**Background**

A regional purchasing body for public hospitals is tendering for a mobile hydrogen peroxide vapour generator with a detachable control stand. Cleaning teams push it into an emptied patient room, close the door and run the cycle from the corridor. Rooms must be back in use the same shift, and many have no ventilation that can clear the vapour.

**Goals**

- Carry 5 litres of 35% peroxide solution and evaporate up to 10 g/min.
- Spread the vapour to all sides without being moved, circulating at least 750 m³/h.
- Afterwards bring a 100 m³ room from about 500 ppm to 1 ppm within 2 hours, unaided.
- Treat its own internal air passages in every cycle.
- Be run from up to 6 m away, and print a record on the hospitals' 57 mm paper.

**Constraints**

- Pass an 800 mm door and park in a bay 800 mm square. Height at most 1.6 m, so that the user sees over it.
- At most 125 kg empty, moved by one person. The handle bears 400 N, downwards or forwards.
- 230 V, 2.8 kW at most, with an IEC 60320 C19 mains lead.
- An emergency stop to ISO 13850 on the machine, which stays off until it is deliberately reset.
- A leak from a full tank stays inside the machine.
- The control stand stays upright on a 10 degree slope.
- Surfaces and air passages withstand peroxide vapour and daily wiping.
- 150 machines a year. Making cost at most 9,000 euros each, with tooling repaid within three years.

The maker assembles and tests in house. It has machining, welding, sheet-metal, coating and printing shops, and regular suppliers of plastic and rubber mouldings, castings, forgings, extrusions, springs and circuit boards.

**Design reasoning**

**What the room asks of the air**

Going from 500 ppm to 1 ppm takes ln 500 = 6.2 room volumes of fully cleaned air, or 620 m³. At 800 m³/h that is 47 minutes, so the catalyst may miss over half the vapour on each pass and still meet 2 hours. I design for 800 m³/h in aeration and 850 m³/h in distribution. The vapour itself needs only a small warm stream of 35 m³/h.

The mechanical cases are 400 N on the handle, kerb shocks, and a leaking tank.

**A tower, because of the door**

Evaporator and scrubber each fill a body 544 mm square. Side by side they would be 1,088 mm wide and miss the door. Stacked, they fit. Carbon beds and filters stand at the bottom, up to 400 mm. The evaporator, tank and electrics sit behind casings up to 911 mm, and a fixed head stands above. The control lectern hangs on the front.

A turning nozzle would reach all sides, but needs a drive and a seal in the vapour. Eight vents at 45 degrees and four nozzles at 90 degrees need neither.

**Keeping vapour off the catalyst**

One fan for both duties would need powered dampers. I use two fans and a valve that the air works. Two 2 mm stainless flaps lie on a folded vee, 30 degrees from upright. Beyond its knuckle each weighs about 0.45 kg, which gives 4.45 N × 0.07 m × sin 30° = 0.156 N m about its pin. Pressure on the 180 × 108 mm window balances that at about 108 Pa. The purge fan, which feeds vapour into the filter chamber during gassing, gives at most 80 Pa, so the flaps stay shut. The aeration fan pulls them open against a stop at 25 degrees, still short of upright, so they fall back.

Each bed holds 33 mm of 4 mm catalytic carbon. Half the flow through about 0.09 m² of slotted face is 1.2 m/s, a contact of only 0.03 s. This is the least certain figure in the machine.

**Heat for 10 g a minute**

Warming 35 m³/h by 45 K takes about 0.5 kW, and evaporating the dose about 0.4 kW. A 2 kW band heater leaves power for warming up: the 8 kg aluminium block needs 8 × 0.9 × 110 = 790 kJ to reach 130 °C, under 7 minutes.

Air rises through twelve 12 mm passages, then drops to a hot floor where three tubes drip the liquid. A casting would save chips but needs a pattern and leak-tight metal. At 150 a year I turn the block from billet. PTFE insulates it from the shelf, and ceramic sleeves carry the screw load.

**Fans and pump against their loads**

- Aeration: 1.3 N m at 3,000 rpm is 408 W. At half efficiency that covers 900 Pa at 800 m³/h.
- Head fan: 0.39 N m at 3,200 rpm is 131 W, or about 280 Pa at 850 m³/h. Its 132 mm throat runs at 17 m/s, a velocity pressure of 180 Pa, so little is left for grilles and vents.
- Blower: rated 40 m³/h at 600 Pa. The 14 mm nozzles use about 150 Pa of it.
- Pump: 10 g/min is about 9 ml/min, under half of its 20. Its rollers squeeze the tube shut at rest, so no valve is needed.

All are bought units with their own bearings. The fans are driven directly, the pump by a gear motor.

**Liquid above electricity**

The tank stands over the electrical panel, which keeps the body small but is a risk. A seamless L-shaped tray runs under tank, filler, drain and pump. It holds at least 5.9 litres gross. The tank's own walls take about half a litre of that, which still leaves room for a full tank. A leak probe stops the pump, and a taped cover and membrane cable entries close off the electrics.

**Pushing it**

The handle is 32 × 3 mm stainless tube. With 400 N down at the rear of the hoop, 524 mm behind the posts, each root takes 105 N m. On a section modulus of 1,815 mm³ that is about 58 MPa. The 10 mm deck sees more: about 105 MPa on a 60 mm strip beside each post, against a yield of some 160 MPa. Forwards, 205 mm above the deck, 400 N gives each root only 41 N m. Four 80 kg castors carry the machine, with brakes on the rear pair.

Under the body, the front wheels would touch the floor 0.16 m ahead of the middle, and a push against them when blocked would tip the machine at about 110 × 9.81 × 0.16 / 1.117 = 155 N. So the front castors stand on arms of the chassis, beside the lectern. There the wheels touch at 0.285 m, which takes 275 N, and swung forwards they end level with the lectern's front. An arm is 120 mm wide and 15 mm thick. Half the machine's weight, 540 N, at most 0.16 m ahead of the arm's root, bends it at about 19 MPa, an eighth of yield; kerb shocks on the castor stems are still to be worked out.

**Shapes that 150 a year can pay for**

Injection tools for the large shells would not be repaid in three years. Head, top cover, collar, lectern and tank are rotomoulded in HDPE with 4 mm walls, generous radii and routed or drilled openings. Tray, dock panel and electrical cover are vacuum-formed. Most flat and folded parts are laser-cut 5052 aluminium, which needs no tool. Round ducts are spun. The bed screens are stainless, since they are welded and hold damp carbon.

**Wires and the stop**

A radio link can drop out behind a closed door, so a 7.5 m lead with a plug at each end joins lectern and machine. It coils on a hook behind the lectern.

The stop button opens both channels of a safety relay. That drops the contactor feeding heater and large fans, and cuts pump and purge fan. Reset is from the lectern. On the driver board, supply, controller, safety relay and load plugs have different pin counts, so none of these groups can be swapped. The four load plugs do fit each other; a swap leaves the stop working and shows in the final test.

Each large fan has its mains and signal cables apart.

**Building and opening it**

Build runs upwards: chassis, filter chamber, valve and well, aeration fan, uprights, electrics, evaporator on its shelf, deck, covers, then tank and pump. The head, but for its vents, is completed on the bench. Its manifold plugs onto an O-ringed spout as the head is lowered, so eight lug screws and two plugs free it again. Casings, filters and beds follow. Two screws at the foot of its strap release each bed, and a knob on the strap draws it out. Pump, drain and thermal cut-out are reached through a rear hatch.

**Check against the brief**

The model that follows doesn't yet have the changes to tank, tray, deck, pump bracket, drain, thermal cut-out, stop button and head fan's wheel asked for below, and isn't to be released without them all.

- Door, bay, height: met. About 660 mm wide with brake pedals turned out, 722 long, 1,414 high. That leaves 78 mm of length, and 186 mm of height for raising the deck.
- Mass: 110 kg estimated, to be weighed.
- Power: met if the controller keeps heater and aeration fan from running together, at 2,000 + 170 + 60 + 60 = 2,290 W. With the fan's 500 W it is 2,790 W, too close for the heater's tolerance.
- Mains lead and paper: the C20 inlet takes a C19 lead, which is not drawn; the printer takes 57 mm paper.
- 5 litres: met only when brimful, at 5.1 litres. The "full" float warns earlier, between 3.9 and 4.6 litres, so as a warned fill it is missed. The tank must grow by 5.0 − 3.9 = 1.1 litres, about 25 mm in height, and the deck must rise at least as far with all it carries but the handle, or the filler hose has no room to bend.
- 10 g/min: pump and heater suffice; complete evaporation to be tested.
- 750 m³/h to all sides: to be tested; the head throat is the tight place. The whole path's loss must be summed first, and the throat widened if it exceeds 280 Pa.
- 1 ppm in 2 hours: to be tested; bed contact is short. If a pass removes under 310 / 800 = 39%, the beds must be deeper. Their loss and the filters' is yet to be set against the fan's 900 Pa.
- Treating its own passages: to be tested.
- 6 m: met, with 7.5 m of lead.
- Leak: missed on ramps; met by volume on a level floor only. With 0.3 litres to spare, a leaked tankful can run over on a ramp, so the tray needs a higher rim, to be worked out for the larger tank's 6.2 litres and the ramps on its way. Pump bracket, drain and thermal cut-out must move up clear of it.
- Stop: circuit as required; to be tested on each machine. The yellow background of ISO 13850 isn't in the model yet: the button's black collar needs a yellow disc under it.
- Lectern on 10 degrees: a 3.1 kg steel foot weight gives an estimated 12 degrees; to be tested.
- Handle: to be load-tested, with the deck as weakest piece. Pushed against blocked front wheels, the machine tips at about 110 × 9.81 × 0.285 / 1.117 = 275 N with its mass over the middle, and at less since the lectern draws that forwards. Pulled against blocked rear wheels, which touch 0.16 m behind the middle, it tips at about 155 N, so thresholds need care. Whether the handle must come lower, or the rear castors further back, is to be worked out from the weighed machine and proved by the trade's push and threshold tests.
- Vapour and wiping: most materials chosen for it; to be tested. But peroxide attacks PA6 and acetal: the head fan's wheel must be of aluminium or PP, and castors, hooks and all other exposed parts of either replaced or proved in vapour.
- Cost: not costed; making cost and tooling payback are to be worked out from quotes before release. Rotomoulding, laser-cut sheet and the turned block serve it.

design.py (build123d, millimetres) builds the pieces and their assembly, and ends with product, the parts list, where each made piece names the folder of its shop programs. Part 1 of 4:

FILE: design.py
"""Mobile hydrogen peroxide vapour generator with a lift-off control lectern."""
import functools
import math
import re

from build123d import *


# ---- Body ----
HALF, CORNER = 272, 60  # the casing's half width and corner radius
CORNER_AT = HALF - CORNER
CHASSIS_Z, CHASSIS_T, CHASSIS_HALF = 129, 15, 269
FLOOR_Z = CHASSIS_Z + CHASSIS_T
NICHE_HALF, NICHE_Y = 149, -199  # takes the lectern's heel
SHEET, THIN, THICK = 2, 1.5, 3  # aluminium sheet
CASING_Z, CASING_TOP, CASING_END = 400, 911, 106
INSIDE = HALF - SHEET
PLATE_HALF = INSIDE - 0.3  # partition and deck locate the casing
GRILLE_Y, GRILLE_Z, GRILLE_T = (28, 192), (464, 678), 1  # in each side
LOUVRES, LOUVRE_PITCH, LOUVRE_L, LOUVRE_W, LOUVRE_H = 20, 10.5, 158, 8, 5
PARTITION_Z, PARTITION_T = CASING_Z, 6  # the beds slide out under the casing
PARTITION_TOP = PARTITION_Z + PARTITION_T
DECK_TOP, DECK_T, DECK_HOLE = 912, 10, 250
AIR_WAY, AIR_WAY_Y = (160, 85), -182  # a second way up through deck and collar
DECK_Z = DECK_TOP - DECK_T
UPRIGHT, UPRIGHT_X, TAP_DEPTH = 25, 120, 18
UPRIGHT_Y = INSIDE - UPRIGHT / 2
SHELF_TOP, SHELF_T, SHELF_X, SHELF_HALF = 703, 4, (-250, 205), INSIDE - UPRIGHT  # carries the evaporator over a kerb
SHELF_Z = SHELF_TOP - SHELF_T
SHELF_WAYS = ((30, -165, 280), (152, 165, 76))  # air passes the shelf in front and at the rear: x, y, length
SOCKET_HALF, SOCKET_Z, SOCKET_TOP, REAR_HALF = 112, 200, 352, 150
SOCKET_PITCH, REMOTE_Z, SOCKET_HOLE, SOCKET_WINDOW = 55, 260, 16.5, 170  # holes for M16 panel sockets
SERVICE_Z, SERVICE_CUT, SERVICE_HOLES = 812, (192, 136), (160, 156)  # the way to pump, drain and thermal cut-out
INLET_CUT, SWITCH_CUT, BREAKER_CUT = (32.5, 24.6), (22, 30), (22, 44.5)  # IEC 60320 C20 inlet, rocker switch and rocker breaker, all snap-in

# ---- Castors ----
CASTOR_X, CASTOR_Y, TRAIL, WHEEL_D, WHEEL_W, STEM_D = 208, (-320, 195), 35, 100, 32, 12
ARM_Y = -370  # the chassis reaches forwards beside the lectern, so that it takes a harder push to tip the machine
PEDAL_AT, PEDAL_L, PEDAL_SWING = (0, -52, 114), 68, 14  # rear pair; trailing, a pedal stands 46 out from the chassis

# ---- Lower chamber, beds and filters ----
CHAMBER_X, CHAMBER_Y, CHAMBER_T, CHAMBER_H = 176, 196, 4, PARTITION_Z - FLOOR_Z
CHAMBER_POST, POST_TAP, WALL_ROWS = (CHAMBER_X - UPRIGHT / 2, CHAMBER_Y - CHAMBER_T - UPRIGHT / 2), 24, (40, CHAMBER_H / 2, CHAMBER_H - 40)
HEPA_T, HEPA_GAP, HEPA_FOAM = 36, 4, 6  # its edge seal is squeezed by a third
BED_GAP, BED_FOAM, BED_SEAL_W, BED_PLAY = 2, 3, 20, 0.8  # the seal on the lid is squeezed by a third
RETURN_GAP, RETURN_FOAM = 4, 5.5  # edge seals between a bed's ends and the walls
BED_END, BED_OUT, BED_IN, FOAM_T, SCREEN_T = 152, 262, 228, 5, 1  # ends and inside
BED_Z = (FLOOR_Z + THICK, PARTITION_Z - BED_GAP - THICK)
SLOT_W, SLOT_L, SLOT_PITCH, SLOT_ROWS, SLOT_WEB = 3, 48, 9, 4, 6  # holds 4 mm pellets; the top 32 are blank, so that a settled fill leaves no way past
FILL_D, FILL_X, FILL_PITCH, FILL_END = 20, (BED_OUT + BED_IN) / 2, 150, 185  # filled to the lid through five holes, on a vibrating table
FILL_POINTS = [(FILL_END, -FILL_X), *[(FILL_X, k * FILL_PITCH) for k in (-1, 0, 1)], (FILL_END, FILL_X)]
STRAP_W, STRAP_X, KNOB_Z, BOSS_D, BOSS_L = 60, 267.5, 380, 10, 15  # one down each side; its knob draws the bed out

# ---- Well, flap valve and aeration fan ----
WELL_Z, WELL_FLOOR_R, WELL_MOUTH_R, WELL_RIM_R, THROAT_R, RING_T = 320, 130, 170, 190, 80, 1
VALVE_Z, VALVE_X, VALVE_Y = WELL_Z - SHEET, 122, 104
PIN_X, PIN_Z, PIN_D, FLAP_LEAN, FLAP_SWING = 7, 176, 4, 30, 25
FLAP_T, FLAP_L, FLAP_HALF, KNUCKLE_R = 2, 139, VALVE_Y - 2, 2.05  # their weight keeps them shut up to 100 Pa
PORT, PORT_HALF, SEAT_NOTCH = (20, 128), 90, 150  # the window under a flap
BUSH_D, BUSH_FLANGE, BUSH_L, STOP_D, STOP_AT = 6, 1.5, 4, 8, 55  # the flap keeps the bushes in
PURGE_Z, PURGE, PURGE_T, PURGE_HOLES = 276, 60, 25, 50  # 60 mm fan, holes 50
AERATOR_Z, AERATOR_D, AERATOR_H, BRIDGE_Z, BRIDGE_W, BRIDGE_Y = 375, 250, 55, 499, 120, 205

# ---- Evaporator ----
BLOWER_AT, BLOWER_D, BLOWER_HALF, BLOWER_FLANGE = (-78, 0, 608), 132, 33, 4
INSULATOR_T, BASE_D, BASE_T, LID_T, AIR_D = 6, 194, 12, 12, 40
SLEEVE_D = {"Block screw": 12, "Blower screw": 8}  # steatite sleeves carry these screws' load through the insulator
GASKET_T, GASKET_ROOM, BLOCK_SEAL_D, FOOT_SEAL_D = 1.5, 1.2, 147, 102  # squeezed by a fifth when metal meets metal
BASE_Z = SHELF_TOP + INSULATOR_T
BLOCK_Z, BLOCK_D, BLOCK_H, BOLT_R = BASE_Z + BASE_T, 170, 193, 78.5
RECESS_D, RECESS_H, CAVITY_D, HOT_FLOOR = 134, 12, 100, 70
PASSAGES, PASSAGE_D, PASSAGE_R, PROBE_Z, PROBE_DEPTH = 12, 12, 60, 40, 45
LID_Z = BLOCK_Z + BLOCK_H
HEATER_D, HEATER_H, LAGGING_D, HEATER_TURNS = 186, 54, 204, (-45, -90)  # bearings of its terminal box and its clamp
CUTOUT_TURN, CUTOUT_Z, CUTOUT_TAP = 60, 91, 12  # on the block's side, facing the service hatch
RISER_D, RISER_WALL, RISER_L = 48, 4, 114
FOOT_Z, FOOT_D, FOOT_T, FOOT_BOLT_R, FOOT_BORE = LID_Z + LID_T, 130, 10, 58, 48
SPOUT_D, SPOUT_H, SPOUT_LEAD = 67.6, 56, (3, 8)  # the manifold hangs in the head, and plugs onto this spout as the head is lowered
O_RING, GROOVE_Z, GROOVE_W, GROOVE_D = (63, 3), 42, 4, 63.4  # squeezed by 23 %
MANIFOLD_Z, MANIFOLD_D, MANIFOLD_H, MANIFOLD_BORE, MANIFOLD_ROOF, MANIFOLD_LEAD = FOOT_Z + 34, 80, 42, 68, 10, 2.5
TAIL_R, TAIL_THREAD, STAY_TAP = 23, 20, 10
FEEDS, FEED_R, FEED_D, FEED_WALL, FEED_L, FEED_GAP = 3, 46, 3, 0.5, 168, 4
CONDUIT_D, CONDUIT_BORE, CONDUIT_BEND, SLEEVED_D = 24, 19, 70, 32  # wire-reinforced; the foam sleeve keeps its wall above the vapour's dew point
CONDUIT_WAY = [(TAIL_R, 0, 1048), (80, 38, 1160), (172, 0, 1283)]  # radius, bearing and height of its bends; it passes the head fan at 20
LINE_D, LINE_BORE, LINE_BEND, LINE_R = 5, 2.5, 12, 113  # the feed lines pass the deck at this radius

# ---- Liquid side ----
TANK_X, TANK_SIZE, TANK_EDGE = -192, (128, 376, 126), 18  # 5.1 litres
TRAY_H, TRAY_T, TRAY_EDGE, TRAY_DRAFT = 82, 2, 8, 4  # a seamless bund of 5.9 litres, screwed by its rim
TRAY_HALF, TRAY_LEG, TRAY_RIM, TRAY_RIM_HALF = 210, (100, 121), 12, 236  # its leg runs under filler, drain, pump and splitter
TRAY_POST, TRAY_POST_D, TANK_STRAP_W, LEAK_Y = (-198, 229), 10, 20, -201
TRAY_Z, TRAY_TOP = SHELF_TOP + 0.1, SHELF_TOP + TRAY_H
TANK_Z = TRAY_Z + TRAY_T
TANK_TOP = TANK_Z + TANK_SIZE[2]
PORT_X, PORT_Y, TAIL_TURN = -165, {"lance": 112, "filler": 150, "breather": 20, "float": -140, "drain": 80}, 30
PORT_D, FITTING_D, SEAL_BORE, SEAL_LIP = 22, 16, 14.8, 2  # each fitting squeezes its grommet by a sixth
FILLER_RUN, FILLER_H, FILLER_THREAD, FILLER_BORE, FILLER_TAIL = 115, 103, 24, (12, 25), (11, 22)  # poured in from above, behind the collar
FILLER_D, CAP_PITCH, CAP_L = 45, 4, 20  # thread GL45
PUMP_AT, PUMP_HEAD, PUMP_T, RACE_R, PUMP_GAP = (62, 182, 870), 60, 28, 18, 2.1  # the rollers squeeze the tube's two walls of 1.25 shut
UNION_X, METER_X, METER_L, DRAIN_X, DRAIN_D, DRAIN_BORE = 12, -10, 30, 0, 10, 6
BRACKET_X, BRACKET_LOW = (-30, 30, 96), 794
SPLITTER_AT, SPLITTER_PITCH, SPLITTER_HOLES = (-62, 150), 12, 48

# ---- Electrics ----
PANEL_X, PANEL_HALF, PANEL_LOW = -166, 236, 414
RAIL_Z, RAIL_Y, LANE_Z = (610, 496), ((-210, 210), (75, 210)), 553  # rails EN 60715 35 x 7.5
HOUSING, HOUSING_T, HOUSING_RIM, HOUSING_SCREW = (440, 246, 85), 1.8, 16, 9  # with the panel it shuts the electrics off from vapour and liquid
TAPE_T, TAPE_GAP, TAPE_W = 3, 2, 6  # standoffs stop the cover when its foam tape is squeezed by a third
ENTRY_Y, ENTRY_D = {"signal": -52, "mains": 32}, 63
ENTRY_RINGS = {"signal": ((22, 10), (9, 4)), "mains": ((18, 8),)}  # radius and number of the ways
ENTRY_WAYS = {  # each cable's diameter, in the order of the ways
    "signal": {"remote": 4, "cell": 4, "blower": 4, "level": 3, "leak": 3, "head": 6, "lectern": 5, "purge": 4, "aerator": 4, "humidity": 4, "pump": 4, "block": 3, "flow": 4, "encoder": 4},
    "mains": {"supply": 7, "earth": 3, "blower": 7, "heater": 4, "heater earth": 3, "aerator": 7, "head": 7, "neutral": 4}}
DEVICES = {  # rail, y, width, height, depth
    "Power supply": (0, -178, 54, 90, 62), "PLC": (0, -92, 110, 90, 80), "Analogue module": (0, -12, 46, 90, 80), "Safety relay": (0, 26, 22.5, 90, 80), "Fan fuses": (0, 70, 54, 80, 62),
    "Terminal row": (0, 150, 100, 56, 50), "Heater relay": (1, 94, 24, 90, 80), "Contactor": (1, 132, 45, 78, 80), "Mains filter": (1, 180, 45, 90, 70)}
BOARD_T, STANDOFF_L = 1.6, 10
DRIVER_SIZE, DRIVER_HOLES, DRIVER_Y = (110, 80), (100, 70), -150
DRIVER_PLUGS = {"supply": (40, 28), "PLC": (14, 28), "stop": (-18, 28), "contactor": (-40, 28), "relay": (-40, -28), "pump": (-15, -28), "purge": (14, -28)}
SENSOR_Y, SENSOR_Z, SENSOR_W, SENSOR_HALF, CELL_D, CELL_HOLE = 260, 310, 52, 60, 20, 26  # the cell faces the room, away from the scrubbed air
SENSOR_SIZE, SENSOR_HOLES, CELL_AT, SENSOR_PLUG = (90, 46), (80, 36), (22, 0), (-26, -13)
GLAND_Y, GLAND_X, LEAD_AT = 232, {"remote": 85, "cell": 108, "humidity": 131}, (-85, -226)

# ---- Top cover, collar, dock and handle ----
WALL, EDGE = 4, 6  # wall and usual outside radius of the rotomoulded shells
COVER_HALF, COVER_EDGE, COVER_CROWN, COVER_DOME = 280, 22, 1002, 2200
LIP_HALF, LIP_H, LIP_EDGE = 285, 23, 8
COLLAR_HALF, COLLAR_TOP, COLLAR_EDGE, COLLAR_FRONT, COLLAR_OPENING = 147, 1081, 25, -160, 232
LEDGE_Z, LEDGE_SLOPE, LEDGE_EDGE = 997, 10, 24
BAY_W, BAY_Z, BAY_DEPTH = 232, (1013, 1057), 6  # the recess in the collar's front
DOCK_Y, DOCK_T, DOCK_EDGE, DOCK_GAP = -284, 2.8, 8, 0.5
HOOK_X, HOOK_V, HOOK_W, HOOK_L, HOOK_H, HOOK_LEAN, HOOK_PILOT = 80, -85, 44, 22, 16, 35, 11
HOOK_SLOT, KEEPER, KEEPER_POCKET = (52, 28), (80, 50, 20), (52, 38, 14)  # a keeper closes each slot from inside
HOOP_R, HOOP_Z, HANDLE_D, HANDLE_WALL, HANDLE_BEND, POST = 299, 1117, 32, 3, 56, (236, -225)
POST_SEAT_D, POST_SEAT_Z, POST_SEAT_DRAFT = 42, 973, 20  # the flat seat round each post
PLUG_FLANGE, PLUG_L = 4, 30

# ---- Neck and head ----
PILLAR_AT, PILLAR_D, SEAT_HALF, SEAT_T, NECK_HOLE = 96, 14, 108, 6, 172
NECK_SCREW_R, STAY_BENDS = 93, (1120, 1010)
NECK_R, NECK_Z, FLARE_Z, FLARE_RIM, LUG_Z, LUG_W = 105, 1030, 1164, (157, 1194), 1137, 16
HEAD_Z, CROWN_Z, HEAD_OPENING = 1196, 1398, 254  # head and neck part at a seam that lets the fan in
HEAD_LINE = [(0, CROWN_Z), (70, 1393), (135, 1379), (176, 1357), (202, 1323), (211, 1283), (202, 1245), (177, 1212), (146, 1187), (105, 1165)]
VENTS, VENT_R, VENT_Z, VENT_TILT, VENT_RIM, VENT_HOLE, VENT_SLATS = 8, 229, 1307, 20, 104, 88, 7  # all slats lie level
BOSS_R, BOSS_DRAFT, BOSS_LENGTH, BOSS_BLEND, BOSS_EDGE = 59, 8, 105, 24, 5
NOZZLES, NOZZLE_Z, HOOD_FACE, HOOD_R, HOOD_FOOT, HOOD_BLEND = 4, 1358, 206, 23, 1290, 6
NOZZLE_D, NOZZLE_L, NOZZLE_NOSE, NOZZLE_BORE, NOZZLE_THREAD, NOZZLE_SHANK = 30, 19, 7, 14, 22, 16
ELBOW_TAIL = (18, 40)  # root and tip of the elbow's tail, under the nozzle
PANEL_HOLE, BUTTON_D, BUTTON_TOP, BUTTON_STROKE = 22.5, 60, 1414, 4  # IEC 60947-5-1 mounting hole
FUNNEL_R, FUNNEL_RIM, FUNNEL_TOP, CONDUIT_SLOT = 68, 146, 1271, 47
PLUG_R, PLUG_TURNS, TIE_TURN, TIE_Z = 89, (241, 256), 225, (1250, 1330)  # the head's two sockets; its wires are tied to a fan rod
HEAD_FAN_Z, HEAD_FAN_D, HEAD_FAN_H, SPIDER_Z, ROD_R, ROD_D = 1268, 220, 60, 1342, 117, 8

# ---- Lectern ----
LECTERN_HALF, LECTERN_EDGE, LECTERN_Z, LECTERN_TOP = 144, 22, 93, 1081
LECTERN_FRONT, LECTERN_BACK, HEEL_Y, HEEL_Z = -400, -290, -204, (190, 310)  # back and heel
BROW_Z, BROW_R, DESK_SLOPE, FOOT_EDGE = 1023, 40, 16, 12
FLUTE_TIP, FLUTE_DEPTH, FLUTE_R, FLUTE_CONE = 545, 22, 165, 10  # the conical scoop in the lower front
POCKET_W, POCKET_DEPTH, POCKET_Z, POCKET_DRAFT = 112, 38, (642, 688, 735), 12
SCREEN_V, BEZEL, SCREEN_CUT, FOIL, WINDOW, DISPLAY = 120, (208, 148), (196, 136), (180, 124), (146, 100), (116, 87)  # 5.7 inch panel
PRINTER_Z, PRINTER, PRINTER_CUT, PRINTER_HOLES, PAPER_W = 929, 85, (66, 72), 75, 57  # 57 mm paper
BADGE_Z, BADGE = 817, 83
DISH_DEPTH, DISH_MARGIN, DISH_SLOPE = 3, 1.5, 30  # printer and badge each lie in a shallow dish
HATCH_Z, HATCH_CUT = 835, (120, 130)
LOCKER_Z, LOCKER_CUT, LEAD_Z = 462, (200, 220), 366  # the foot weight goes in through the back
COIL_X, COIL_Z, COIL_R, COIL_TURNS = 50, 372, 62, 18  # the lead hangs on a hook behind the lectern
WEIGHT, WEIGHT_Y = (190, 70, 30), -300  # lets the lectern stand alone on a slope of 12 degrees
WEIGHT_TOP = LECTERN_Z + WALL + WEIGHT[2]

UP, DOWN, LEFT, RIGHT, FRONT, REAR = (0, 0, 1), (0, 0, -1), (-1, 0, 0), (1, 0, 0), (0, -1, 0), (0, 1, 0)
BOTH = (1, -1)
STAND = (Align.CENTER, Align.CENTER, Align.MIN)
HANG = (Align.CENTER, Align.CENTER, Align.MAX)


# ======== Layout ========
def tan(degrees):
    return math.tan(math.radians(degrees))


def polar(radius, degrees):
    return radius * math.cos(math.radians(degrees)), radius * math.sin(math.radians(degrees))


def spots(points, way=UP):
    """Places whose z axis points that way."""
    return [Plane(point, z_dir=way).location for point in points]


def four(x, y, z):
    return [(a * x, b * y, z) for a in BOTH for b in BOTH]


def ring(radius, z, count, first=0):
    return [(*polar(radius, first + 360 * k / count), z) for k in range(count)]


def opposed(places):
    """These places, then the same on the other side of the machine."""
    return [Rot(0, 0, turn) * place for turn in (0, 180) for place in places]


def corners_on(plane, size, z=0):
    return [plane.location * Pos(point) for point in four(size[0] / 2, size[1] / 2, z)]


def vent_plane(k):
    turn = 360 / VENTS * (k + 0.5)
    out, up = polar(1, VENT_TILT)
    return Plane((*polar(VENT_R, turn), VENT_Z), (*polar(1, turn + 90), 0), (*polar(out, turn), up))


def nozzle_plane(k):
    turn = 360 / NOZZLES * k
    return Plane((*polar(HOOD_FACE, turn), NOZZLE_Z), (*polar(1, turn + 90), 0), (*polar(1, turn), 0))


def ledge_z(y):
    return LEDGE_Z + (y - COLLAR_FRONT) * tan(LEDGE_SLOPE)


def flap_plane(swing=0):
    """About the right flap's pin: x along the pin, y up the flap, z toward its seat."""
    return Plane((PIN_X, 0, PIN_Z), REAR, (polar(1, swing - FLAP_LEAN)[0], 0, polar(1, swing - FLAP_LEAN)[1]))


DESK = Plane((0, LECTERN_FRONT, BROW_Z), RIGHT, (0, *polar(1, 90 + DESK_SLOPE)))
SCREEN = Plane(DESK.from_local_coords((0, SCREEN_V)), RIGHT, DESK.z_dir)
LEDGE = Plane((0, COLLAR_FRONT, LEDGE_Z), RIGHT, (0, *polar(1, 90 + LEDGE_SLOPE)))
PRINTER_FACE = Plane((0, LECTERN_FRONT + DISH_DEPTH, PRINTER_Z), RIGHT, FRONT)
BADGE_FACE = Plane((0, LECTERN_FRONT + DISH_DEPTH, BADGE_Z), RIGHT, FRONT)
HATCH_FACE = Plane((0, LECTERN_BACK, HATCH_Z), LEFT, REAR)
LOCKER_FACE = Plane((0, LECTERN_BACK, LOCKER_Z), LEFT, REAR)
DRIVER_FACE = Plane((PANEL_X + SHEET - STANDOFF_L, DRIVER_Y, RAIL_Z[1]), FRONT, LEFT)
SENSOR_FACE = Plane((0, SENSOR_Y, SENSOR_Z), RIGHT, REAR)
HOUSING_FACE = Plane((PANEL_X - TAPE_GAP, 0, LANE_Z), FRONT, LEFT)
SERVICE_FACE = Plane((0, HALF + SHEET, SERVICE_Z), LEFT, REAR)
PUMP_FACE = Plane((PUMP_AT[0], PUMP_AT[1] - PUMP_T / 2, PUMP_AT[2]), RIGHT, REAR)
PURGE_FACE = Plane((0, -VALVE_Y - SHEET, PURGE_Z), RIGHT, FRONT)
BLOWER_FACE = Plane(BLOWER_AT, RIGHT, REAR)
SOCKETS = [Plane((k * SOCKET_PITCH, HALF, z), LEFT, REAR).location for k, z in ((-1, SOCKET_Z), (0, SOCKET_Z), (1, SOCKET_Z), (1, REMOTE_Z), (-1, REMOTE_Z))]
INLET, SWITCH, BREAKER, REMOTE, HUMIDITY = SOCKETS
CELL_EYE = SENSOR_FACE.location * Pos(*CELL_AT, HALF - SENSOR_Y)
LEAD_SOCKETS = [Plane((*LEAD_AT, PARTITION_Z), FRONT, DOWN).location, LOCKER_FACE.location * Pos(0, LEAD_Z - LOCKER_Z, THIN)]
HEAD_SOCKETS = spots([(*polar(PLUG_R, turn), HEAD_Z - SHEET) for turn in PLUG_TURNS], DOWN)
SUCTION_Z, DELIVERY_Z = PUMP_AT[2] - RACE_R, PUMP_AT[2] + RACE_R
BRACKET_Y = PUMP_FACE.origin.Y - SHEET
DRAIN = Plane((DRAIN_X, BRACKET_Y, SERVICE_Z), RIGHT, FRONT).location
METER = Plane((METER_X, PUMP_FACE.origin.Y, DELIVERY_Z), RIGHT, REAR).location
FILLER_AT = tuple(Vector(PORT_X, PORT_Y["filler"]) + Vector(polar(FILLER_RUN, TAIL_TURN)))[:2]
CASTORS = [Pos(x, y) for y in CASTOR_Y for x in (-CASTOR_X, CASTOR_X)]
SIDES = opposed([Location()])
QUARTERS = [Rot(0, 0, 90 * k) for k in range(4)]
STOP_X, _, STOP_Z = flap_plane(FLAP_SWING).from_local_coords((0, STOP_AT, KNUCKLE_R - STOP_D / 2))
LUG_R = NECK_R - SHEET - 0.4
FEED_POINTS = ring(FEED_R, FOOT_Z + FOOT_T, FEEDS, 60)
FEED_TOP = BLOCK_Z + HOT_FLOOR + FEED_GAP + FEED_L
TAIL_POINTS = ring(TAIL_R, MANIFOLD_Z + MANIFOLD_H, NOZZLES)
HOOKS = [LEDGE.location * Pos(side * HOOK_X, HOOK_V) for side in BOTH]
HOOK_SLOTS = [hook * Pos(0, HOOK_SLOT[1] / 2 - 0.2) for hook in HOOKS]
KEEPERS = [hook * Pos(0, KEEPER_POCKET[1] / 2 - 1, -WALL) for hook in HOOKS]
KNOBS = opposed(spots([(STRAP_X, 0, KNOB_Z)], RIGHT))
ENTRIES = {name: Plane((PANEL_X, y, RAIL_Z[1]), FRONT, LEFT).location for name, y in ENTRY_Y.items()}
EIGHTHS = [turn * Rot(0, 0, 45) for turn in QUARTERS]
STAY_Z = MANIFOLD_Z + MANIFOLD_H - MANIFOLD_ROOF / 2

# ======== Fasteners ========
# Screws are A2 stainless. In tapped metal and clinch nuts they are set with threadlocker, of a 200 C grade on the evaporator.
# Standard name and places
FIX = {
    "Post foot screw": ("ISO10642 M8x30", spots(four(*CHAMBER_POST, CHASSIS_Z), DOWN)),
    "Post top screw": ("ISO7380 M8x20", spots(four(*CHAMBER_POST, PARTITION_TOP))),
    "Wall screw": ("ISO10642 M4x12", opposed(spots([(side * CHAMBER_POST[0], CHAMBER_Y, FLOOR_Z + z) for side in BOTH for z in WALL_ROWS], REAR))),
    "Socket plate screw": ("ISO7380 M5x12", spots([(x, 250, FLOOR_Z + SHEET) for x in (-85, 85)])),
    "Well screw": ("ISO7380 M5x8", spots(ring(WELL_RIM_R - 9, PARTITION_TOP + THIN, 8, 22.5))),
    "Valve screw": ("ISO7380 M5x12", spots(four(109, 45, WELL_Z + THIN + RING_T))),
    "Stop rod screw": ("ISO7380 M4x10", opposed(spots([(side * STOP_X, VALVE_Y + SHEET, STOP_Z) for side in BOTH], REAR))),
    "Purge fan stud": ("STUD M4x35", corners_on(PURGE_FACE, (PURGE_HOLES, PURGE_HOLES), -SHEET)),
    "Purge fan nut": ("ISO10511 M4", corners_on(PURGE_FACE, (PURGE_HOLES, PURGE_HOLES), PURGE_T)),
    "Aeration fan screw": ("ISO7380 M6x12", spots(ring(38, BRIDGE_Z + THICK, 4, 45))),
    "Bridge screw": ("ISO7380 M5x10", spots(four(40, BRIDGE_Y + 20, PARTITION_TOP + THICK))),
    "Upright screw": ("ISO4762 M6x20", spots(four(UPRIGHT_X, UPRIGHT_Y, PARTITION_Z), DOWN)),
    "Deck screw": ("ISO10642 M6x20", spots(four(UPRIGHT_X, UPRIGHT_Y, DECK_TOP))),
    "Shelf screw": ("ISO7380 M6x16", opposed(spots([(side * UPRIGHT_X, SHELF_HALF - SHELF_T, SHELF_Z - 18) for side in BOTH], FRONT))),
    "Block screw": ("ISO4762 M6x30", spots(ring(BOLT_R, SHELF_Z, 6, 30), DOWN)),
    "Lid screw": ("ISO4762 M6x25", spots(ring(BOLT_R, LID_Z + LID_T, 6, 30))),
    "Manifold screw": ("ISO4762 M5x16", spots(ring(FOOT_BOLT_R, FOOT_Z + FOOT_T, 6, 30))),
    "Stay screw": ("ISO7380 M4x8", [turn * spots([(MANIFOLD_D / 2 + SHEET, 0, STAY_Z)], RIGHT)[0] for turn in EIGHTHS]),
    "Blower screw": ("ISO4762 M4x20", spots([(x, side * 41, SHELF_Z - BLOWER_FLANGE) for x in (-28, 18) for side in BOTH], DOWN)),  # a long driver passes the motor; the flange is bedded in silicone
    "Panel screw": ("ISO7380 M5x8", spots([(PANEL_X + 17, side * (PANEL_HALF - 10), PARTITION_TOP + SHEET) for side in BOTH])),
    "Tank screw": ("ISO7380 M4x12", spots([(TRAY_POST[0], side * TRAY_POST[1], TRAY_TOP + THIN) for side in BOTH])),
    "Tray post screw": ("ISO7380 M4x16", spots([(TRAY_POST[0], side * TRAY_POST[1], SHELF_Z - SHEET) for side in BOTH], DOWN)),
    "Housing screw": ("ISO7380 M4x8", [HOUSING_FACE.location * Pos(k * (HOUSING[0] / 2 + HOUSING_SCREW) / 3, side * (HOUSING[1] / 2 + HOUSING_SCREW), HOUSING_T) for k in (-3, -1, 1, 3) for side in BOTH]
                      + [HOUSING_FACE.location * Pos(side * (HOUSING[0] / 2 + HOUSING_SCREW), 0, HOUSING_T) for side in BOTH]),
    "Rail screw": ("ISO7380 M4x8", spots([(PANEL_X - 1, y, z) for z, ends in zip(RAIL_Z, RAIL_Y) for y in (ends[0] + 10, ends[1] - 10)], LEFT)),
    "Driver board screw": ("ISO7380 M3x8", corners_on(DRIVER_FACE, DRIVER_HOLES, BOARD_T)),
    "Sensor board screw": ("ISO7380 M3x8", corners_on(SENSOR_FACE, SENSOR_HOLES, BOARD_T)),
    "Sensor screw": ("ISO7380 M5x8", spots([(side * (SENSOR_HALF + 13), HALF, SENSOR_Z) for side in BOTH], REAR)),
    "Bracket screw": ("ISO7380 M5x8", spots([(x, BRACKET_Y - 15, DECK_Z - SHEET) for x in (BRACKET_X[0] + 14, BRACKET_X[2] - 14)], DOWN)),
    "Splitter screw": ("ISO7380 M4x10", spots([(SPLITTER_AT[0] + side * SPLITTER_HOLES / 2, SPLITTER_AT[1], DECK_Z - 4) for side in BOTH], DOWN)),
    "Meter screw": ("ISO7380 M3x8", [METER * Pos(side * 9, 11, -SHEET) * Rot(180, 0, 0) for side in BOTH]),
    "Service screw": ("ISO7380 M4x8", corners_on(SERVICE_FACE, SERVICE_HOLES, THIN)),
    "Pump screw": ("ISO4762 M4x35", [PUMP_FACE.location * Pos(x, y, PUMP_T) for x, y in ((25, -19), (-25, 25))]),
    "Pillar foot screw": ("ISO7380 M6x20", spots(four(PILLAR_AT, PILLAR_AT, DECK_Z), DOWN)),
    "Pillar top screw": ("ISO7380 M6x16", spots(four(PILLAR_AT, PILLAR_AT, NECK_Z))),
    "Neck screw": ("ISO7380 M5x8", spots(ring(NECK_SCREW_R, NECK_Z + SHEET, 4, 45))),
    "Cover screw": ("ISO7380 M5x16", spots(four(200, 150, DECK_Z), DOWN)),
    "Collar screw": ("ISO7380 M5x16", spots(four(128, 70, DECK_Z), DOWN)),
    "Keeper screw": ("ISO10642 M4x16", [keeper * Pos(side * (KEEPER[0] / 2 - 7), 0, WALL) for keeper in KEEPERS for side in BOTH]),
    "Handle washer": ("ISO7089 M12", spots([(side * POST[0], POST[1], DECK_Z) for side in BOTH], DOWN)),
    "Handle bolt": ("ISO4017 M12x35", spots([(side * POST[0], POST[1], DECK_Z - 2.5) for side in BOTH], DOWN)),
    "Casing screw": ("ISO7380 M5x12", opposed(spots([(side * UPRIGHT_X, HALF, z) for side in BOTH for z in (465, 865)], REAR))),
    "Dock screw": ("ISO7380 M5x25", spots([(side * UPRIGHT_X, DOCK_Y - 1, z) for side in BOTH for z in (520, 810)], FRONT)),
    "Rear screw": ("ISO7380 M5x16", spots([(side * UPRIGHT_X, HALF + SHEET, z) for side in BOTH for z in (520, 810)], REAR)),
    "Rear foot screw": ("ISO7380 M5x8", spots([(side * (SOCKET_HALF - 12), HALF + SHEET, SOCKET_Z) for side in BOTH], REAR)),
    "Strap screw": ("ISO7380 M5x12", opposed(spots([(STRAP_X + SHEET, side * 18, CHASSIS_Z + CHASSIS_T / 2) for side in BOTH], RIGHT))),
    "Lug screw": ("ISO7380 M4x8", [turn * spots([(NECK_R, 0, LUG_Z)], RIGHT)[0] for turn in QUARTERS + EIGHTHS]),
    "Head screw": ("ISO7380 M5x10", spots(ring(136, HEAD_Z - 2 * SHEET, 4), DOWN)),
    "Rod foot screw": ("ISO7380 M4x12", spots(ring(ROD_R, HEAD_Z - 2 * SHEET, 4, 45), DOWN)),
    "Rod top screw": ("ISO7380 M4x10", spots(ring(ROD_R, SPIDER_Z + THICK, 4, 45))),
    "Head fan screw": ("ISO7380 M4x10", spots(ring(29, SPIDER_Z + THICK, 4, 45))),
    "Hook screw": ("TAPPING 4.2x13", [hook * Pos(side * 10, 15, WALL) for hook in HOOKS for side in BOTH]),
    "Printer screw": ("ISO7380 M3x8", corners_on(PRINTER_FACE, (PRINTER_HOLES, PRINTER_HOLES), 3)),
    "Hatch screw": ("ISO7380 M3x6", [corner for face, cut in ((HATCH_FACE, HATCH_CUT), (LOCKER_FACE, LOCKER_CUT)) for corner in corners_on(face, (cut[0] + 18, cut[1] + 18), THIN)]),
    "Weight screw": ("ISO10642 M4x12", spots([(side * 70, WEIGHT_Y, LECTERN_Z) for side in BOTH], DOWN)),
    "Badge nut": ("ISO10511 M4", spots([(side * 25, BADGE_FACE.origin.Y + WALL, BADGE_Z) for side in BOTH], REAR)),
    "Earth stud": ("STUD M5x16", spots([(PANEL_X + SHEET, 195, LANE_Z)], LEFT) + spots([(PANEL_X, 205, 664)], RIGHT) + spots([(-25, 250, FLOOR_Z), (-NECK_SCREW_R, 0, NECK_Z)])
                   + opposed(spots([(141, HALF, 620)], FRONT))),
    "Rear earth stud": ("STUD M5x16", spots([(0, HALF + SHEET, 620)], FRONT)),
    "Earth screw": ("ISO7380 M5x8", spots([(25, 222, FLOOR_Z)]) + spots([(-100, -215, DECK_Z)], DOWN)),
    "Mains gland": ("GLAND M16", spots([(-85, 226, PARTITION_TOP)])),
    "Signal gland": ("GLAND M12", spots([(x, GLAND_Y, PARTITION_TOP) for x in GLAND_X.values()] + [(-152, -138, PARTITION_TOP), (-122, 218, PARTITION_TOP)])),
    "Bumper": ("FOOT 20x8", spots([(side * 100, -CHAMBER_Y, FLOOR_Z + 22) for side in BOTH], REAR)),
}
FIX["Earth nut"] = ("ISO10511 M5", [stud * Pos(0, 0, SHEET) for name in ("Earth stud", "Rear earth stud") for stud in FIX[name][1]])
FIX |= {  # pressed into the far face of the sheet that a screw reaches
    name: (standard, [place * Pos(0, 0, -grip) * Rot(180, 0, 0) for place in FIX[screw][1]]) for name, standard, screw, grip in [
        ("Valve nut", "CLINCH M5", "Valve screw", RING_T + 2 * THIN + SHEET),
        ("Service nut", "CLINCH M4", "Service screw", THIN + SHEET),
        ("Rail nut", "CLINCH M4", "Rail screw", 1 + SHEET),
        ("Sensor nut", "CLINCH M5", "Sensor screw", SHEET + THIN),
        ("Pump nut", "CLINCH M4", "Pump screw", PUMP_T + SHEET),
        ("Rear foot nut", "CLINCH M5", "Rear foot screw", 2 * SHEET),
        ("Lug nut", "CLINCH M4", "Lug screw", NECK_R - LUG_R + SHEET)]}
FIX |= {  # set into a shell or sheet under the screw
    name: (standard, [place * Pos(0, 0, -grip) for place in FIX[screw][1]]) for name, standard, screw, grip in [
        ("Cover insert", "INSERT M5x6", "Cover screw", DECK_T),
        ("Collar insert", "INSERT M5x6", "Collar screw", DECK_T),
        ("Head insert", "INSERT M5x6", "Head screw", 2 * SHEET),
        ("Printer insert", "INSERT M3x4", "Printer screw", 3),
        ("Hatch insert", "INSERT M3x4", "Hatch screw", THIN),
        ("Housing standoff", "STANDOFF M4x4", "Housing screw", HOUSING_T + TAPE_GAP + SHEET),
        ("Driver standoff", "STANDOFF M3x10", "Driver board screw", BOARD_T + STANDOFF_L),
        ("Sensor standoff", "STANDOFF M3x10", "Sensor board screw", BOARD_T + STANDOFF_L)]}
CLEARANCE = {3: 3.4, 4: 4.5, 5: 5.5, 6: 6.6, 8: 9, 12: 13.5}
COUNTERSINK = {4: 9.1, 6: 13.6, 8: 18.1}
CLINCH = {4: (5.4, 7.9, 2), 5: (6.4, 8.7, 2)}  # shank, body, height
ROD_TAP = {4: 12, 6: 18}
STANDOFF_D, HOOK_PILOT_D, BLIND_PAST = {3: 4.2, 4: 7.1}, 3.2, 2.5


def places(*names):
    return [place for name in names for place in FIX[name][1]]


def size(name):
    """Thread diameter, and length if it has one."""
    return [float(n) for n in re.findall(r"[\d.]+", FIX[name][0].split()[1])]


# ======== Features ========
def outline(corners, plane=Plane.XY, inset=0):
    """A sketch through corners (u, v) or (u, v, radius), drawn in by inset."""
    with BuildSketch() as sketch:
        Polygon(*[corner[:2] for corner in corners], align=None)
        for corner in corners:
            if corner[2:] and corner[2]:
                fillet(sketch.vertices().sort_by_distance((*corner[:2], 0))[0], corner[2])
        if inset:
            offset(amount=-inset, kind=Kind.INTERSECTION)
    return plane * sketch.sketch


def folded(path, thickness, plane):
    """The section of a bent sheet that lies left of path; a corner's third number is its inside radius, else one thickness."""
    points = [Vector(*corner[:2]) for corner in path]
    ways = [(b - a).normalized() for a, b in zip(points, points[1:])]
    near, far = [], []
    for corner, point, before, after in zip(path, points, ways[:1] + ways, ways + ways[-1:]):
        radius, turn = corner[2] if corner[2:] else thickness, before.cross(after).Z
        other = point + Vector(UP).cross(before + after) * (thickness / (1 + before.dot(after)))
        bent = abs(turn) > 1e-6
        near.append((point.X, point.Y, bent * (radius + thickness * (turn > 0))))
        far.append((other.X, other.Y, bent * (radius + thickness * (turn < 0))))
    return outline(near + far[::-1], plane)


def mirrored(half):
    """A path symmetric about its v axis, from its right half."""
    return [(-u, *rest) for u, *rest in half[::-1] if u] + half


def level(z):
    return Plane.XY.offset(z)


def rim(builder):
    """The edges in which the last feature meets what was there."""
    return new_edges(builder.obj_before, *builder.to_combine, combined=builder.part)


def holes(where, diameter, depth=12):
    """Holes from just above each place, down its z axis."""
    with Locations(*[place * Pos(0, 0, 1) for place in where]):
        Cylinder(diameter / 2, depth + 1, align=HANG, mode=Mode.SUBTRACT)


def clear_for(*names):
    for name in names:
        holes(places(name), CLEARANCE[size(name)[0]], size(name)[1])


def sink_for(name):
    d, length = size(name)
    with Locations(*places(name)):
        CounterSinkHole(CLEARANCE[d] / 2, COUNTERSINK[d] / 2, length, counter_sink_angle=90)


def tap_for(*names, past=5):
    for name in names:
        holes(places(name), size(name)[0], size(name)[-1] + past)


def seat_for(*names):
    """Holes that take clinch nuts, inserts and standoffs."""
    for name in names:
        kind, d = FIX[name][0].split()[0], size(name)[0]
        seats = [place * Pos(0, 0, 2 * (kind in ("STANDOFF", "STUD"))) for place in places(name)]
        holes(seats, CLINCH[d][0] if kind == "CLINCH" else STANDOFF_D[d] if kind == "STANDOFF" else {"INSERT": d + 1, "STUD": d}[kind], 6)


def window(where, width, height, radius, depth=10):
    with BuildSketch(*[Plane(place) for place in where]) as opening:
        RectangleRounded(width, height, radius)
    extrude(opening.sketch, depth, both=True, mode=Mode.SUBTRACT)


def turned(corners):
    """A body of revolution about z through corners (r, z)."""
    with BuildPart() as piece:
        revolve(outline(corners, Plane.XZ), Axis.Z)
    return piece.part


def sleeve(outer, bore, z0, z1):
    return turned([(bore / 2, z0), (outer / 2, z0), (outer / 2, z1), (bore / 2, z1)])


def hose(points, outer, bore, radius):
    with BuildPart() as piece:
        with BuildLine() as way:
            FilletPolyline(*points, radius=radius)
        with BuildSketch(Plane(points[0], z_dir=Vector(points[1]) - Vector(points[0]))):
            Circle(outer / 2)
            Circle(bore / 2, mode=Mode.SUBTRACT)
        sweep(path=way.line)
    return piece.part


# ======== Sculpted bodies; with an inset, the room inside their wall ========
@functools.cache
def head_body(inset=0):
    line = Edge.make_spline([Vector(*p) for p in HEAD_LINE], [Vector(1, 0), Vector(*polar(1, 206))])
    points = [line @ (k / 24) + (line % (k / 24)).cross(Vector(0, 0, 1)) * inset for k in range(25)]
    tip = BOSS_R - inset * (math.hypot(1, tan(BOSS_DRAFT)) - tan(BOSS_DRAFT))
    with BuildPart() as head:
        with BuildSketch(Plane.XZ.rotated((0, 0, 45))):
            with BuildLine():
                Spline(*points, tangents=[line % 0, line % 1])
                Polyline(points[-1], (0, points[-1].Y), points[0])
            make_face()
        revolve(axis=Axis.Z)
        with BuildPart(mode=Mode.PRIVATE) as boss:
            Cone(tip + BOSS_LENGTH * tan(BOSS_DRAFT), tip, BOSS_LENGTH, align=HANG, rotation=(0, 0, -90))
            fillet(boss.edges().sort_by(Axis.Z)[-1], BOSS_EDGE - inset)
        with Locations(*[vent_plane(k).offset(-inset) for k in range(VENTS)]):
            add(boss)
        fillet(rim(head), BOSS_BLEND + inset)
        split(bisect_by=level(HEAD_Z + inset))
        with BuildPart(mode=Mode.PRIVATE) as hood:
            with BuildSketch():
                with BuildLine():
                    r, foot = HOOD_R - inset, HOOD_FOOT - NOZZLE_Z
                    Polyline((-r, 0), (-r, foot), (r, foot), (r, 0))
                    ThreePointArc((r, 0), (0, r), (-r, 0))
                make_face()
            extrude(amount=-HOOD_FACE / 2)
            fillet(hood.edges().group_by(Axis.Z)[-1].sort_by(Axis.Y)[1:], BOSS_EDGE - inset)
        with Locations(*[nozzle_plane(k).offset(-inset) for k in range(NOZZLES)]):
            add(hood)
        fillet(rim(head), HOOD_BLEND + inset)
    return head.part


@functools.cache
def cover_body(inset=0):
    with BuildPart() as cover:
        with BuildSketch(level(DECK_TOP + LIP_EDGE)):
            RectangleRounded(2 * (COVER_HALF - inset), 2 * (COVER_HALF - inset), COVER_HALF - CORNER_AT - inset)
        extrude(amount=COVER_CROWN - DECK_TOP)
        with Locations((0, 0, COVER_CROWN - COVER_DOME)):
            Sphere(COVER_DOME - inset, rotation=(0, 90, 0), mode=Mode.INTERSECT)
        fillet(rim(cover), COVER_EDGE - inset)
        with BuildPart(mode=Mode.PRIVATE) as lip:
            with BuildSketch(level(DECK_TOP + inset)):
                RectangleRounded(2 * (LIP_HALF - inset), 2 * (LIP_HALF - inset), LIP_HALF - CORNER_AT - inset)
            extrude(amount=LIP_H - 2 * inset)
            fillet(lip.edges().filter_by(Plane.XY), LIP_EDGE - inset)
        add(lip)
        fillet(rim(cover), EDGE + inset)
        gap = COLLAR_HALF + 2
        extrude(outline([(-gap, -400), (gap, -400), (gap, gap, CORNER + 2), (-gap, gap, CORNER + 2)], level(DECK_TOP - 10), -inset), amount=120, dir=UP, mode=Mode.SUBTRACT)
        fillet(rim(cover), THIN if inset else EDGE)
        seat = POST_SEAT_D / 2 + inset * tan(45 - POST_SEAT_DRAFT / 2)
        with Locations(*[(side * POST[0], POST[1], POST_SEAT_Z - inset) for side in BOTH]):
            Cone(seat, seat + 15 * tan(POST_SEAT_DRAFT), 15, align=STAND, mode=Mode.SUBTRACT)
    return cover.part


@functools.cache
def collar_body(inset=0):
    half = COLLAR_HALF
    with BuildPart() as collar:
        extrude(outline([(-half, -330), (half, -330), (half, half, CORNER), (-half, half, CORNER)], level(DECK_TOP + inset), inset), amount=COLLAR_TOP - DECK_TOP - 2 * inset, dir=UP)
        fillet(collar.edges().group_by(Axis.Z)[-1].sort_by(Axis.Y)[1:], COLLAR_EDGE - inset)
        fillet(collar.edges().group_by(Axis.Z)[0].sort_by(Axis.Y)[1:], LIP_EDGE - inset)
        step = [(-400, 850), (DOCK_Y, 850), (DOCK_Y, ledge_z(DOCK_Y), LEDGE_EDGE), (COLLAR_FRONT, LEDGE_Z, EDGE), (COLLAR_FRONT, 1150), (-400, 1150)]
        extrude(outline(step, Plane.YZ, -inset), amount=200, both=True, mode=Mode.SUBTRACT)
        fillet(rim(collar), EDGE - inset)
        with BuildSketch(Plane.XZ.offset(-COLLAR_FRONT - BAY_DEPTH - inset)):
            with Locations((0, sum(BAY_Z) / 2)):
                grow = 2 * (inset * tan(22.5) - BAY_DEPTH)
                RectangleRounded(BAY_W + grow, BAY_Z[1] - BAY_Z[0] + grow, 10 + grow / 2)
        extrude(amount=BAY_DEPTH + 1, taper=-45, mode=Mode.SUBTRACT)
    return collar.part


@functools.cache
def lectern_body(inset=0):
    desk_end = LECTERN_FRONT + (LECTERN_TOP - BROW_Z) / tan(DESK_SLOPE)
    side = [(LECTERN_FRONT, LECTERN_Z), (-100, LECTERN_Z), (-100, LECTERN_TOP), (desk_end, LECTERN_TOP, 90), (LECTERN_FRONT, BROW_Z, BROW_R)]
    nose = COLLAR_FRONT - 2
    back = [(HEEL_Y, 0), (0, 0), (0, 1150), (nose, 1150), (nose, ledge_z(nose), 12), (LECTERN_BACK, ledge_z(LECTERN_BACK), LEDGE_EDGE + 6), (LECTERN_BACK, HEEL_Z[1], 80), (HEEL_Y, HEEL_Z[0], 50)]
    with BuildPart() as lectern:
        extrude(outline(side, Plane.YZ, inset), amount=LECTERN_HALF - inset, both=True)
        fillet([e for e in lectern.edges().filter_by(Axis.X, reverse=True) if e.center().Y < -110 and e.center().Z > LECTERN_Z + WALL + 1], LECTERN_EDGE - inset)
        tilt, long = FLUTE_CONE - math.degrees(math.atan2(FLUTE_DEPTH, FLUTE_TIP - LECTERN_Z)), FLUTE_TIP - LECTERN_Z + 50
        with Locations(Pos(0, LECTERN_FRONT + FLUTE_DEPTH, LECTERN_Z) * Rot(-tilt, 0, 0) * Pos(0, -FLUTE_R) * Rot(0, 0, -90)):
            Cone(FLUTE_R + inset + long * tan(FLUTE_CONE), FLUTE_R + inset - long * tan(FLUTE_CONE), 2 * long, mode=Mode.SUBTRACT)
        fillet(lectern.edges().group_by(Axis.Z)[0].sort_by(Axis.Y)[:-1], FOOT_EDGE - inset)
        extrude(outline(back, Plane.YZ, -inset), amount=200, both=True, mode=Mode.SUBTRACT)
        fillet(rim(lectern), EDGE - inset)
        deep, lead = LECTERN_FRONT + POCKET_DEPTH, (POCKET_Z[1] - POCKET_Z[0]) / POCKET_DEPTH
        scoop = [(LECTERN_FRONT - 20, POCKET_Z[0] - 20 * lead), (deep, POCKET_Z[1], 12), (deep, POCKET_Z[2], 8), (LECTERN_FRONT - 20, POCKET_Z[2])]
        with BuildPart(mode=Mode.PRIVATE) as pocket:
            extrude(outline(scoop, Plane.YZ, -inset), amount=POCKET_W, both=True)
            sides = mirrored([(POCKET_W / 2 - depth * tan(POCKET_DRAFT), LECTERN_FRONT + depth) for depth in (-30, POCKET_DEPTH + 10)])
            extrude(outline(sides, level(POCKET_Z[1]), -inset), amount=150, both=True, mode=Mode.INTERSECT)
            fillet([e for e in pocket.edges().filter_by(Axis.X, reverse=True) if e.center().Y > LECTERN_FRONT - 15], EDGE + inset)
        add(pocket, mode=Mode.SUBTRACT)
        fillet(rim(lectern), EDGE - inset)
        grow = DISH_MARGIN + inset * tan(DISH_SLOPE / 2)
        for face, side in ((PRINTER_FACE, PRINTER), (BADGE_FACE, BADGE)):
            with BuildSketch(face.offset(-inset)):
                RectangleRounded(side + 2 * grow, side + 2 * grow, 2 + grow)
            extrude(amount=DISH_DEPTH + 0.5, taper=DISH_SLOPE - 90, mode=Mode.SUBTRACT)
    return lectern.part


# ======== Chassis and lower chamber ========
def make_chassis():
    half, radius, notch = CHASSIS_HALF, CHASSIS_HALF - CORNER_AT, STRAP_W / 2 + 0.5
    side = [(NICHE_HALF, NICHE_Y, 10), (NICHE_HALF, ARM_Y, 20), (half, ARM_Y, radius), (half, -notch), (STRAP_X, -notch), (STRAP_X, notch), (half, notch), (half, half, radius)]
    with BuildPart() as chassis:
        extrude(outline(mirrored(side), level(CHASSIS_Z)), CHASSIS_T, dir=UP)
        holes([castor * Pos(0, 0, FLOOR_Z) for castor in CASTORS], STEM_D, CHASSIS_T)
        sink_for("Post foot screw")
        tap_for("Socket plate screw", "Earth screw", past=8)
        tap_for("Strap screw")
    return chassis.part


def square_post(length, thread, depth, cross_taps):
    """A bar with a tapped hole in each end, and cross holes (thread, height) tapped through."""
    with BuildPart() as bar:
        Box(UPRIGHT, UPRIGHT, length, align=STAND)
        holes([Pos(0, 0, length), Rot(180, 0, 0)], thread, depth)
        for cross, z in cross_taps:
            holes(spots([(0, UPRIGHT / 2, z)], REAR), cross, UPRIGHT)
    return bar.part


POST_TAPS = [(size("Wall screw")[0], z) for z in WALL_ROWS]


def make_chamber_post():
    return square_post(CHAMBER_H, 8, POST_TAP, POST_TAPS)


WALL_FACE = Plane((0, CHAMBER_Y, FLOOR_Z + CHAMBER_H / 2), RIGHT, FRONT)


def make_chamber_wall():
    with BuildPart() as wall:
        with BuildSketch(WALL_FACE):
            Rectangle(2 * (CHAMBER_X + HEPA_T - BED_PLAY), CHAMBER_H - 1)  # a bead of silicone closes the seam above and below
        extrude(amount=CHAMBER_T)
        sink_for("Wall screw")
    return wall.part


def make_partition():
    with BuildPart() as partition:
        with BuildSketch(level(PARTITION_Z)):
            RectangleRounded(2 * PLATE_HALF, 2 * PLATE_HALF, PLATE_HALF - CORNER_AT)
        extrude(amount=PARTITION_T)
        holes([Pos(0, 0, PARTITION_TOP)], 2 * WELL_MOUTH_R + 7)
        holes(LEAD_SOCKETS[:1], SOCKET_HOLE)
        clear_for("Post top screw", "Upright screw")
        tap_for("Well screw", "Bridge screw", "Panel screw", "Mains gland", "Signal gland")
    return partition.part


WELL_LINE = [(THROAT_R, WELL_Z), (WELL_FLOOR_R, WELL_Z, 4), (WELL_MOUTH_R, PARTITION_TOP, 4), (WELL_RIM_R, PARTITION_TOP)]


def make_well():
    with BuildPart() as well:
        revolve(folded(WELL_LINE, THIN, Plane.XZ), Axis.Z)
        clear_for("Well screw", "Valve screw")
    return well.part


INLET_LINE = [(THROAT_R - 8, AERATOR_Z + 4), (THROAT_R - RING_T, AERATOR_Z + 4, 3), (THROAT_R - RING_T, WELL_Z + THIN, 22), (WELL_FLOOR_R - 6, WELL_Z + THIN)]


def make_inlet_ring():
    with BuildPart() as nozzle:
        revolve(folded(INLET_LINE, RING_T, Plane.XZ), Axis.Z)
        clear_for("Valve screw")
    return nozzle.part

def make_socket_plate():
    with BuildPart() as plate:
        extrude(folded([(238, FLOOR_Z), (HALF, FLOOR_Z), (HALF, SOCKET_TOP)], SHEET, Plane.YZ), SOCKET_HALF, both=True)
        for place, cut in ((INLET, INLET_CUT), (SWITCH, SWITCH_CUT), (BREAKER, BREAKER_CUT)):
            window([place], *cut, 0.5)
        holes([REMOTE, HUMIDITY], SOCKET_HOLE)
        holes([CELL_EYE], CELL_HOLE)
        clear_for("Socket plate screw", "Sensor screw")
        seat_for("Rear foot nut", "Earth stud")
    return plate.part


# ======== Flap valve ========
SEAT_N = KNUCKLE_R + FLAP_T
APEX_Z = PIN_Z - PIN_X / tan(FLAP_LEAN) - SEAT_N / polar(1, FLAP_LEAN)[1]
BUSHES = [Pos(side * PIN_X, end * VALVE_Y, PIN_Z) * Rot(-end * 90, 0, 0) for side in BOTH for end in BOTH]
BUSH_SEATS = [bush * Pos(0, 0, SHEET) for bush in BUSHES]


def make_valve_body():
    low, shoulder = APEX_Z + 2, VALVE_Z - 12
    with BuildPart() as body:
        extrude(folded(mirrored([(VALVE_Y + SHEET, WELL_Z), (VALVE_Y + SHEET, low)])[::-1], SHEET, Plane.YZ), VALVE_X, both=True)
        extrude(outline(mirrored([(14, low, 3), (VALVE_X, shoulder), (VALVE_X, WELL_Z + 1)]), Plane.XZ), 2 * VALVE_Y, both=True, mode=Mode.INTERSECT)
        holes([Pos(0, 0, WELL_Z)], 2 * THROAT_R)
        holes([PURGE_FACE.location], PURGE - 6)
        holes(BUSH_SEATS, BUSH_D)
        clear_for("Valve screw", "Stop rod screw")
        seat_for("Purge fan stud")
    return body.part


def make_valve_seat():
    mouth = (VALVE_Z - APEX_Z) * tan(FLAP_LEAN)
    with BuildPart() as seat:
        extrude(folded(mirrored([(0, APEX_Z, 6), (mouth, VALVE_Z), (VALVE_X, VALVE_Z)])[::-1], THIN, Plane.XZ), VALVE_Y - 0.4, both=True)
        window(opposed([flap_plane().location * Pos(0, sum(PORT) / 2, SEAT_N)]), 2 * PORT_HALF, PORT[1] - PORT[0], 8, 3)
        with Locations(*opposed([flap_plane().location * Pos(side * VALVE_Y, SEAT_NOTCH) for side in BOTH])):  # clears the body's bends
            Box(4 * SHEET, 60, 100, align=(Align.CENTER, Align.MIN, Align.CENTER), mode=Mode.SUBTRACT)
        seat_for("Valve nut")
    return seat.part


def make_flap():
    with BuildPart() as flap:
        with BuildSketch(Plane.YZ):
            Circle(KNUCKLE_R + FLAP_T)
            Circle(KNUCKLE_R, mode=Mode.SUBTRACT)
            Rectangle(10, 10, align=Align.MIN, mode=Mode.SUBTRACT)
            with Locations((0, KNUCKLE_R)):
                Rectangle(FLAP_L, FLAP_T, align=Align.MIN)
        extrude(amount=FLAP_HALF, both=True)
    return flap.part


def make_flap_pin():
    with BuildPart() as pin:
        Cylinder(PIN_D / 2, 2 * (VALVE_Y + BUSH_L))
    return pin.part


BUSH_LINE = [(PIN_D / 2 + 0.1, -BUSH_FLANGE), (3.8, -BUSH_FLANGE), (3.8, 0), (BUSH_D / 2 + 0.03, 0), (BUSH_D / 2 + 0.03, BUSH_L - 0.4), (BUSH_D / 2 - 0.37, BUSH_L), (PIN_D / 2 + 0.1, BUSH_L)]


def make_flap_bush():
    return turned(BUSH_LINE)


def spacer(diameter, length, thread):
    """A rod with a tapped hole in each end."""
    with BuildPart() as rod:
        Cylinder(diameter / 2, length, align=STAND)
        chamfer(rod.edges().filter_by(GeomType.CIRCLE), 0.5)
        holes([Pos(0, 0, length), Rot(180, 0, 0)], thread, ROD_TAP[thread])
    return rod.part


def make_stop_rod():
    return spacer(STOP_D, 2 * VALVE_Y, 4)


def make_fan_bridge():
    with BuildPart() as bridge:
        extrude(folded(mirrored([(BRIDGE_Y, BRIDGE_Z), (BRIDGE_Y, PARTITION_TOP), (BRIDGE_Y + 32, PARTITION_TOP)]), THICK, Plane.YZ), BRIDGE_W / 2, both=True)
        window([Pos(0, side * 125, BRIDGE_Z) for side in BOTH], 70, 110, 15)
        clear_for("Bridge screw", "Aeration fan screw")
    return bridge.part


# ======== Carbon beds ========
def wrap(half, end):
    """A path round one side of the machine, on the outer face of a sheet."""
    return [(end, -half), (half, -half), (half, half), (end, half)]


def wrapped(half, end, thickness, z, returns=0):
    """The section of a sheet round the right side, its corners concentric with the casing's."""
    a, b, c, d = wrap(half, end)
    path = [a, (*b, half - CORNER_AT - thickness), (*c, half - CORNER_AT - thickness), d]
    return folded([(end, -returns), *path, (end, returns)] if returns else path, thickness, level(z))


def slot_field(half):
    """Slots in the three flat faces of a screen."""
    rise = SLOT_L + SLOT_WEB
    middle = BED_Z[0] + (SLOT_ROWS * rise + SLOT_WEB) / 2
    with BuildSketch(Plane((half - 2, 0, middle), REAR, RIGHT)) as side_slots:
        with Locations((-106, 0), (106, 0)), GridLocations(SLOT_PITCH, rise, 21, SLOT_ROWS):
            Rectangle(SLOT_W, SLOT_L)
    with BuildSketch(*[Plane(((BED_END + CORNER_AT) / 2 + 2, side * (half - 2), middle), RIGHT, (0, side, 0)) for side in BOTH]) as end_slots:
        with GridLocations(SLOT_PITCH, rise, 5, SLOT_ROWS):
            Rectangle(SLOT_W, SLOT_L)
    extrude(Sketch(side_slots.sketch.faces() + end_slots.sketch.faces()), 3, mode=Mode.SUBTRACT)


def make_outer_screen():
    with BuildPart() as screen:
        extrude(wrapped(BED_OUT, BED_END + 2, SCREEN_T, BED_Z[0], CHAMBER_Y + RETURN_GAP), BED_Z[1] - BED_Z[0], dir=UP)
        slot_field(BED_OUT)
        holes(KNOBS[:1], BOSS_D + 0.2)
    return screen.part


def make_inner_screen():
    with BuildPart() as screen:
        extrude(wrapped(BED_IN, BED_END + 2 + SCREEN_T, SCREEN_T, BED_Z[0]), BED_Z[1] - BED_Z[0], dir=UP)
        slot_field(BED_IN)
    return screen.part


def make_bed_lid():
    out, inner, jaw = BED_OUT + FOAM_T, CHAMBER_X + HEPA_T, CHAMBER_Y + BED_PLAY
    a, b, c, d = wrap(out, BED_END)
    with BuildPart() as lid:
        extrude(outline([a, (*b, out - CORNER_AT), (*c, out - CORNER_AT), d, (BED_END, jaw), (inner, jaw), (inner, -jaw), (BED_END, -jaw)]), THICK, dir=UP)
        holes([Pos(*point, THICK) for point in FILL_POINTS], FILL_D)
    return lid.part


def make_bed_seal():
    """Lies on the top lid, round the bed's outer edge and across its ends."""
    out, jaw, end = BED_OUT + FOAM_T, CHAMBER_Y + BED_PLAY, BED_END + BED_SEAL_W
    inner = out - BED_SEAL_W
    half = [(out, out, out - CORNER_AT), (BED_END, out), (BED_END, jaw), (end, jaw), (end, inner), (inner, inner, inner - CORNER_AT)]
    with BuildPart() as seal:
        extrude(outline(half + [(x, -y, *radius) for x, y, *radius in half[::-1]]), BED_FOAM, dir=UP)
    return seal.part


def make_bed_face():
    with BuildPart() as face:
        extrude(wrapped(BED_OUT + FOAM_T, BED_END + 2, FOAM_T, BED_Z[0]), BED_Z[1] - BED_Z[0], dir=UP)
        holes(spots([(BED_OUT + FOAM_T, 0, KNOB_Z)], RIGHT), 14)
    return face.part


def make_carbon():
    with BuildPart() as carbon:
        extrude(wrapped(BED_OUT - SCREEN_T, BED_END + 4, BED_OUT - SCREEN_T - BED_IN, BED_Z[0]), BED_Z[1] - BED_Z[0], dir=UP)
        holes(KNOBS[:1], BOSS_D, BOSS_L)
    return carbon.part


HEPA_SIZE = (2 * (CHAMBER_Y - CHAMBER_T - HEPA_GAP), CHAMBER_H - 2 * HEPA_GAP)
HEPA_FACE = Plane((0, 0, HEPA_SIZE[1] / 2), REAR, RIGHT)


def make_hepa_filter():
    (wide, high), frame, pleats = HEPA_SIZE, 10, 14
    zigzag = [(3 + (HEPA_T - 10) * (k % 2), frame - 2 + (high - 2 * frame + 4) * k / (2 * pleats)) for k in range(2 * pleats + 1)]
    with BuildPart() as hepa:
        with BuildSketch(HEPA_FACE):
            Rectangle(wide, high)
            Rectangle(wide - 2 * frame, high - 2 * frame, mode=Mode.SUBTRACT)
        extrude(amount=HEPA_T)
        extrude(outline(zigzag + [(x + 4, z) for x, z in zigzag[::-1]], Plane.XZ), wide / 2 - frame + 2, both=True)
    return hepa.part


def make_hepa_seal():
    with BuildPart() as seal:
        with BuildSketch(HEPA_FACE.offset(HEPA_T / 4)):
            Rectangle(*[side + 2 * HEPA_FOAM for side in HEPA_SIZE])
            Rectangle(*HEPA_SIZE, mode=Mode.SUBTRACT)
        extrude(amount=HEPA_T / 2)
    return seal.part


def make_edge_seal():
    with BuildPart() as seal:
        extrude(outline(mirrored([(3, -RETURN_FOAM, 2), (3, 8), (SCREEN_T / 2, 8), (SCREEN_T / 2, 0)]), level(BED_Z[0])), BED_Z[1] - BED_Z[0], dir=UP)
    return seal.part
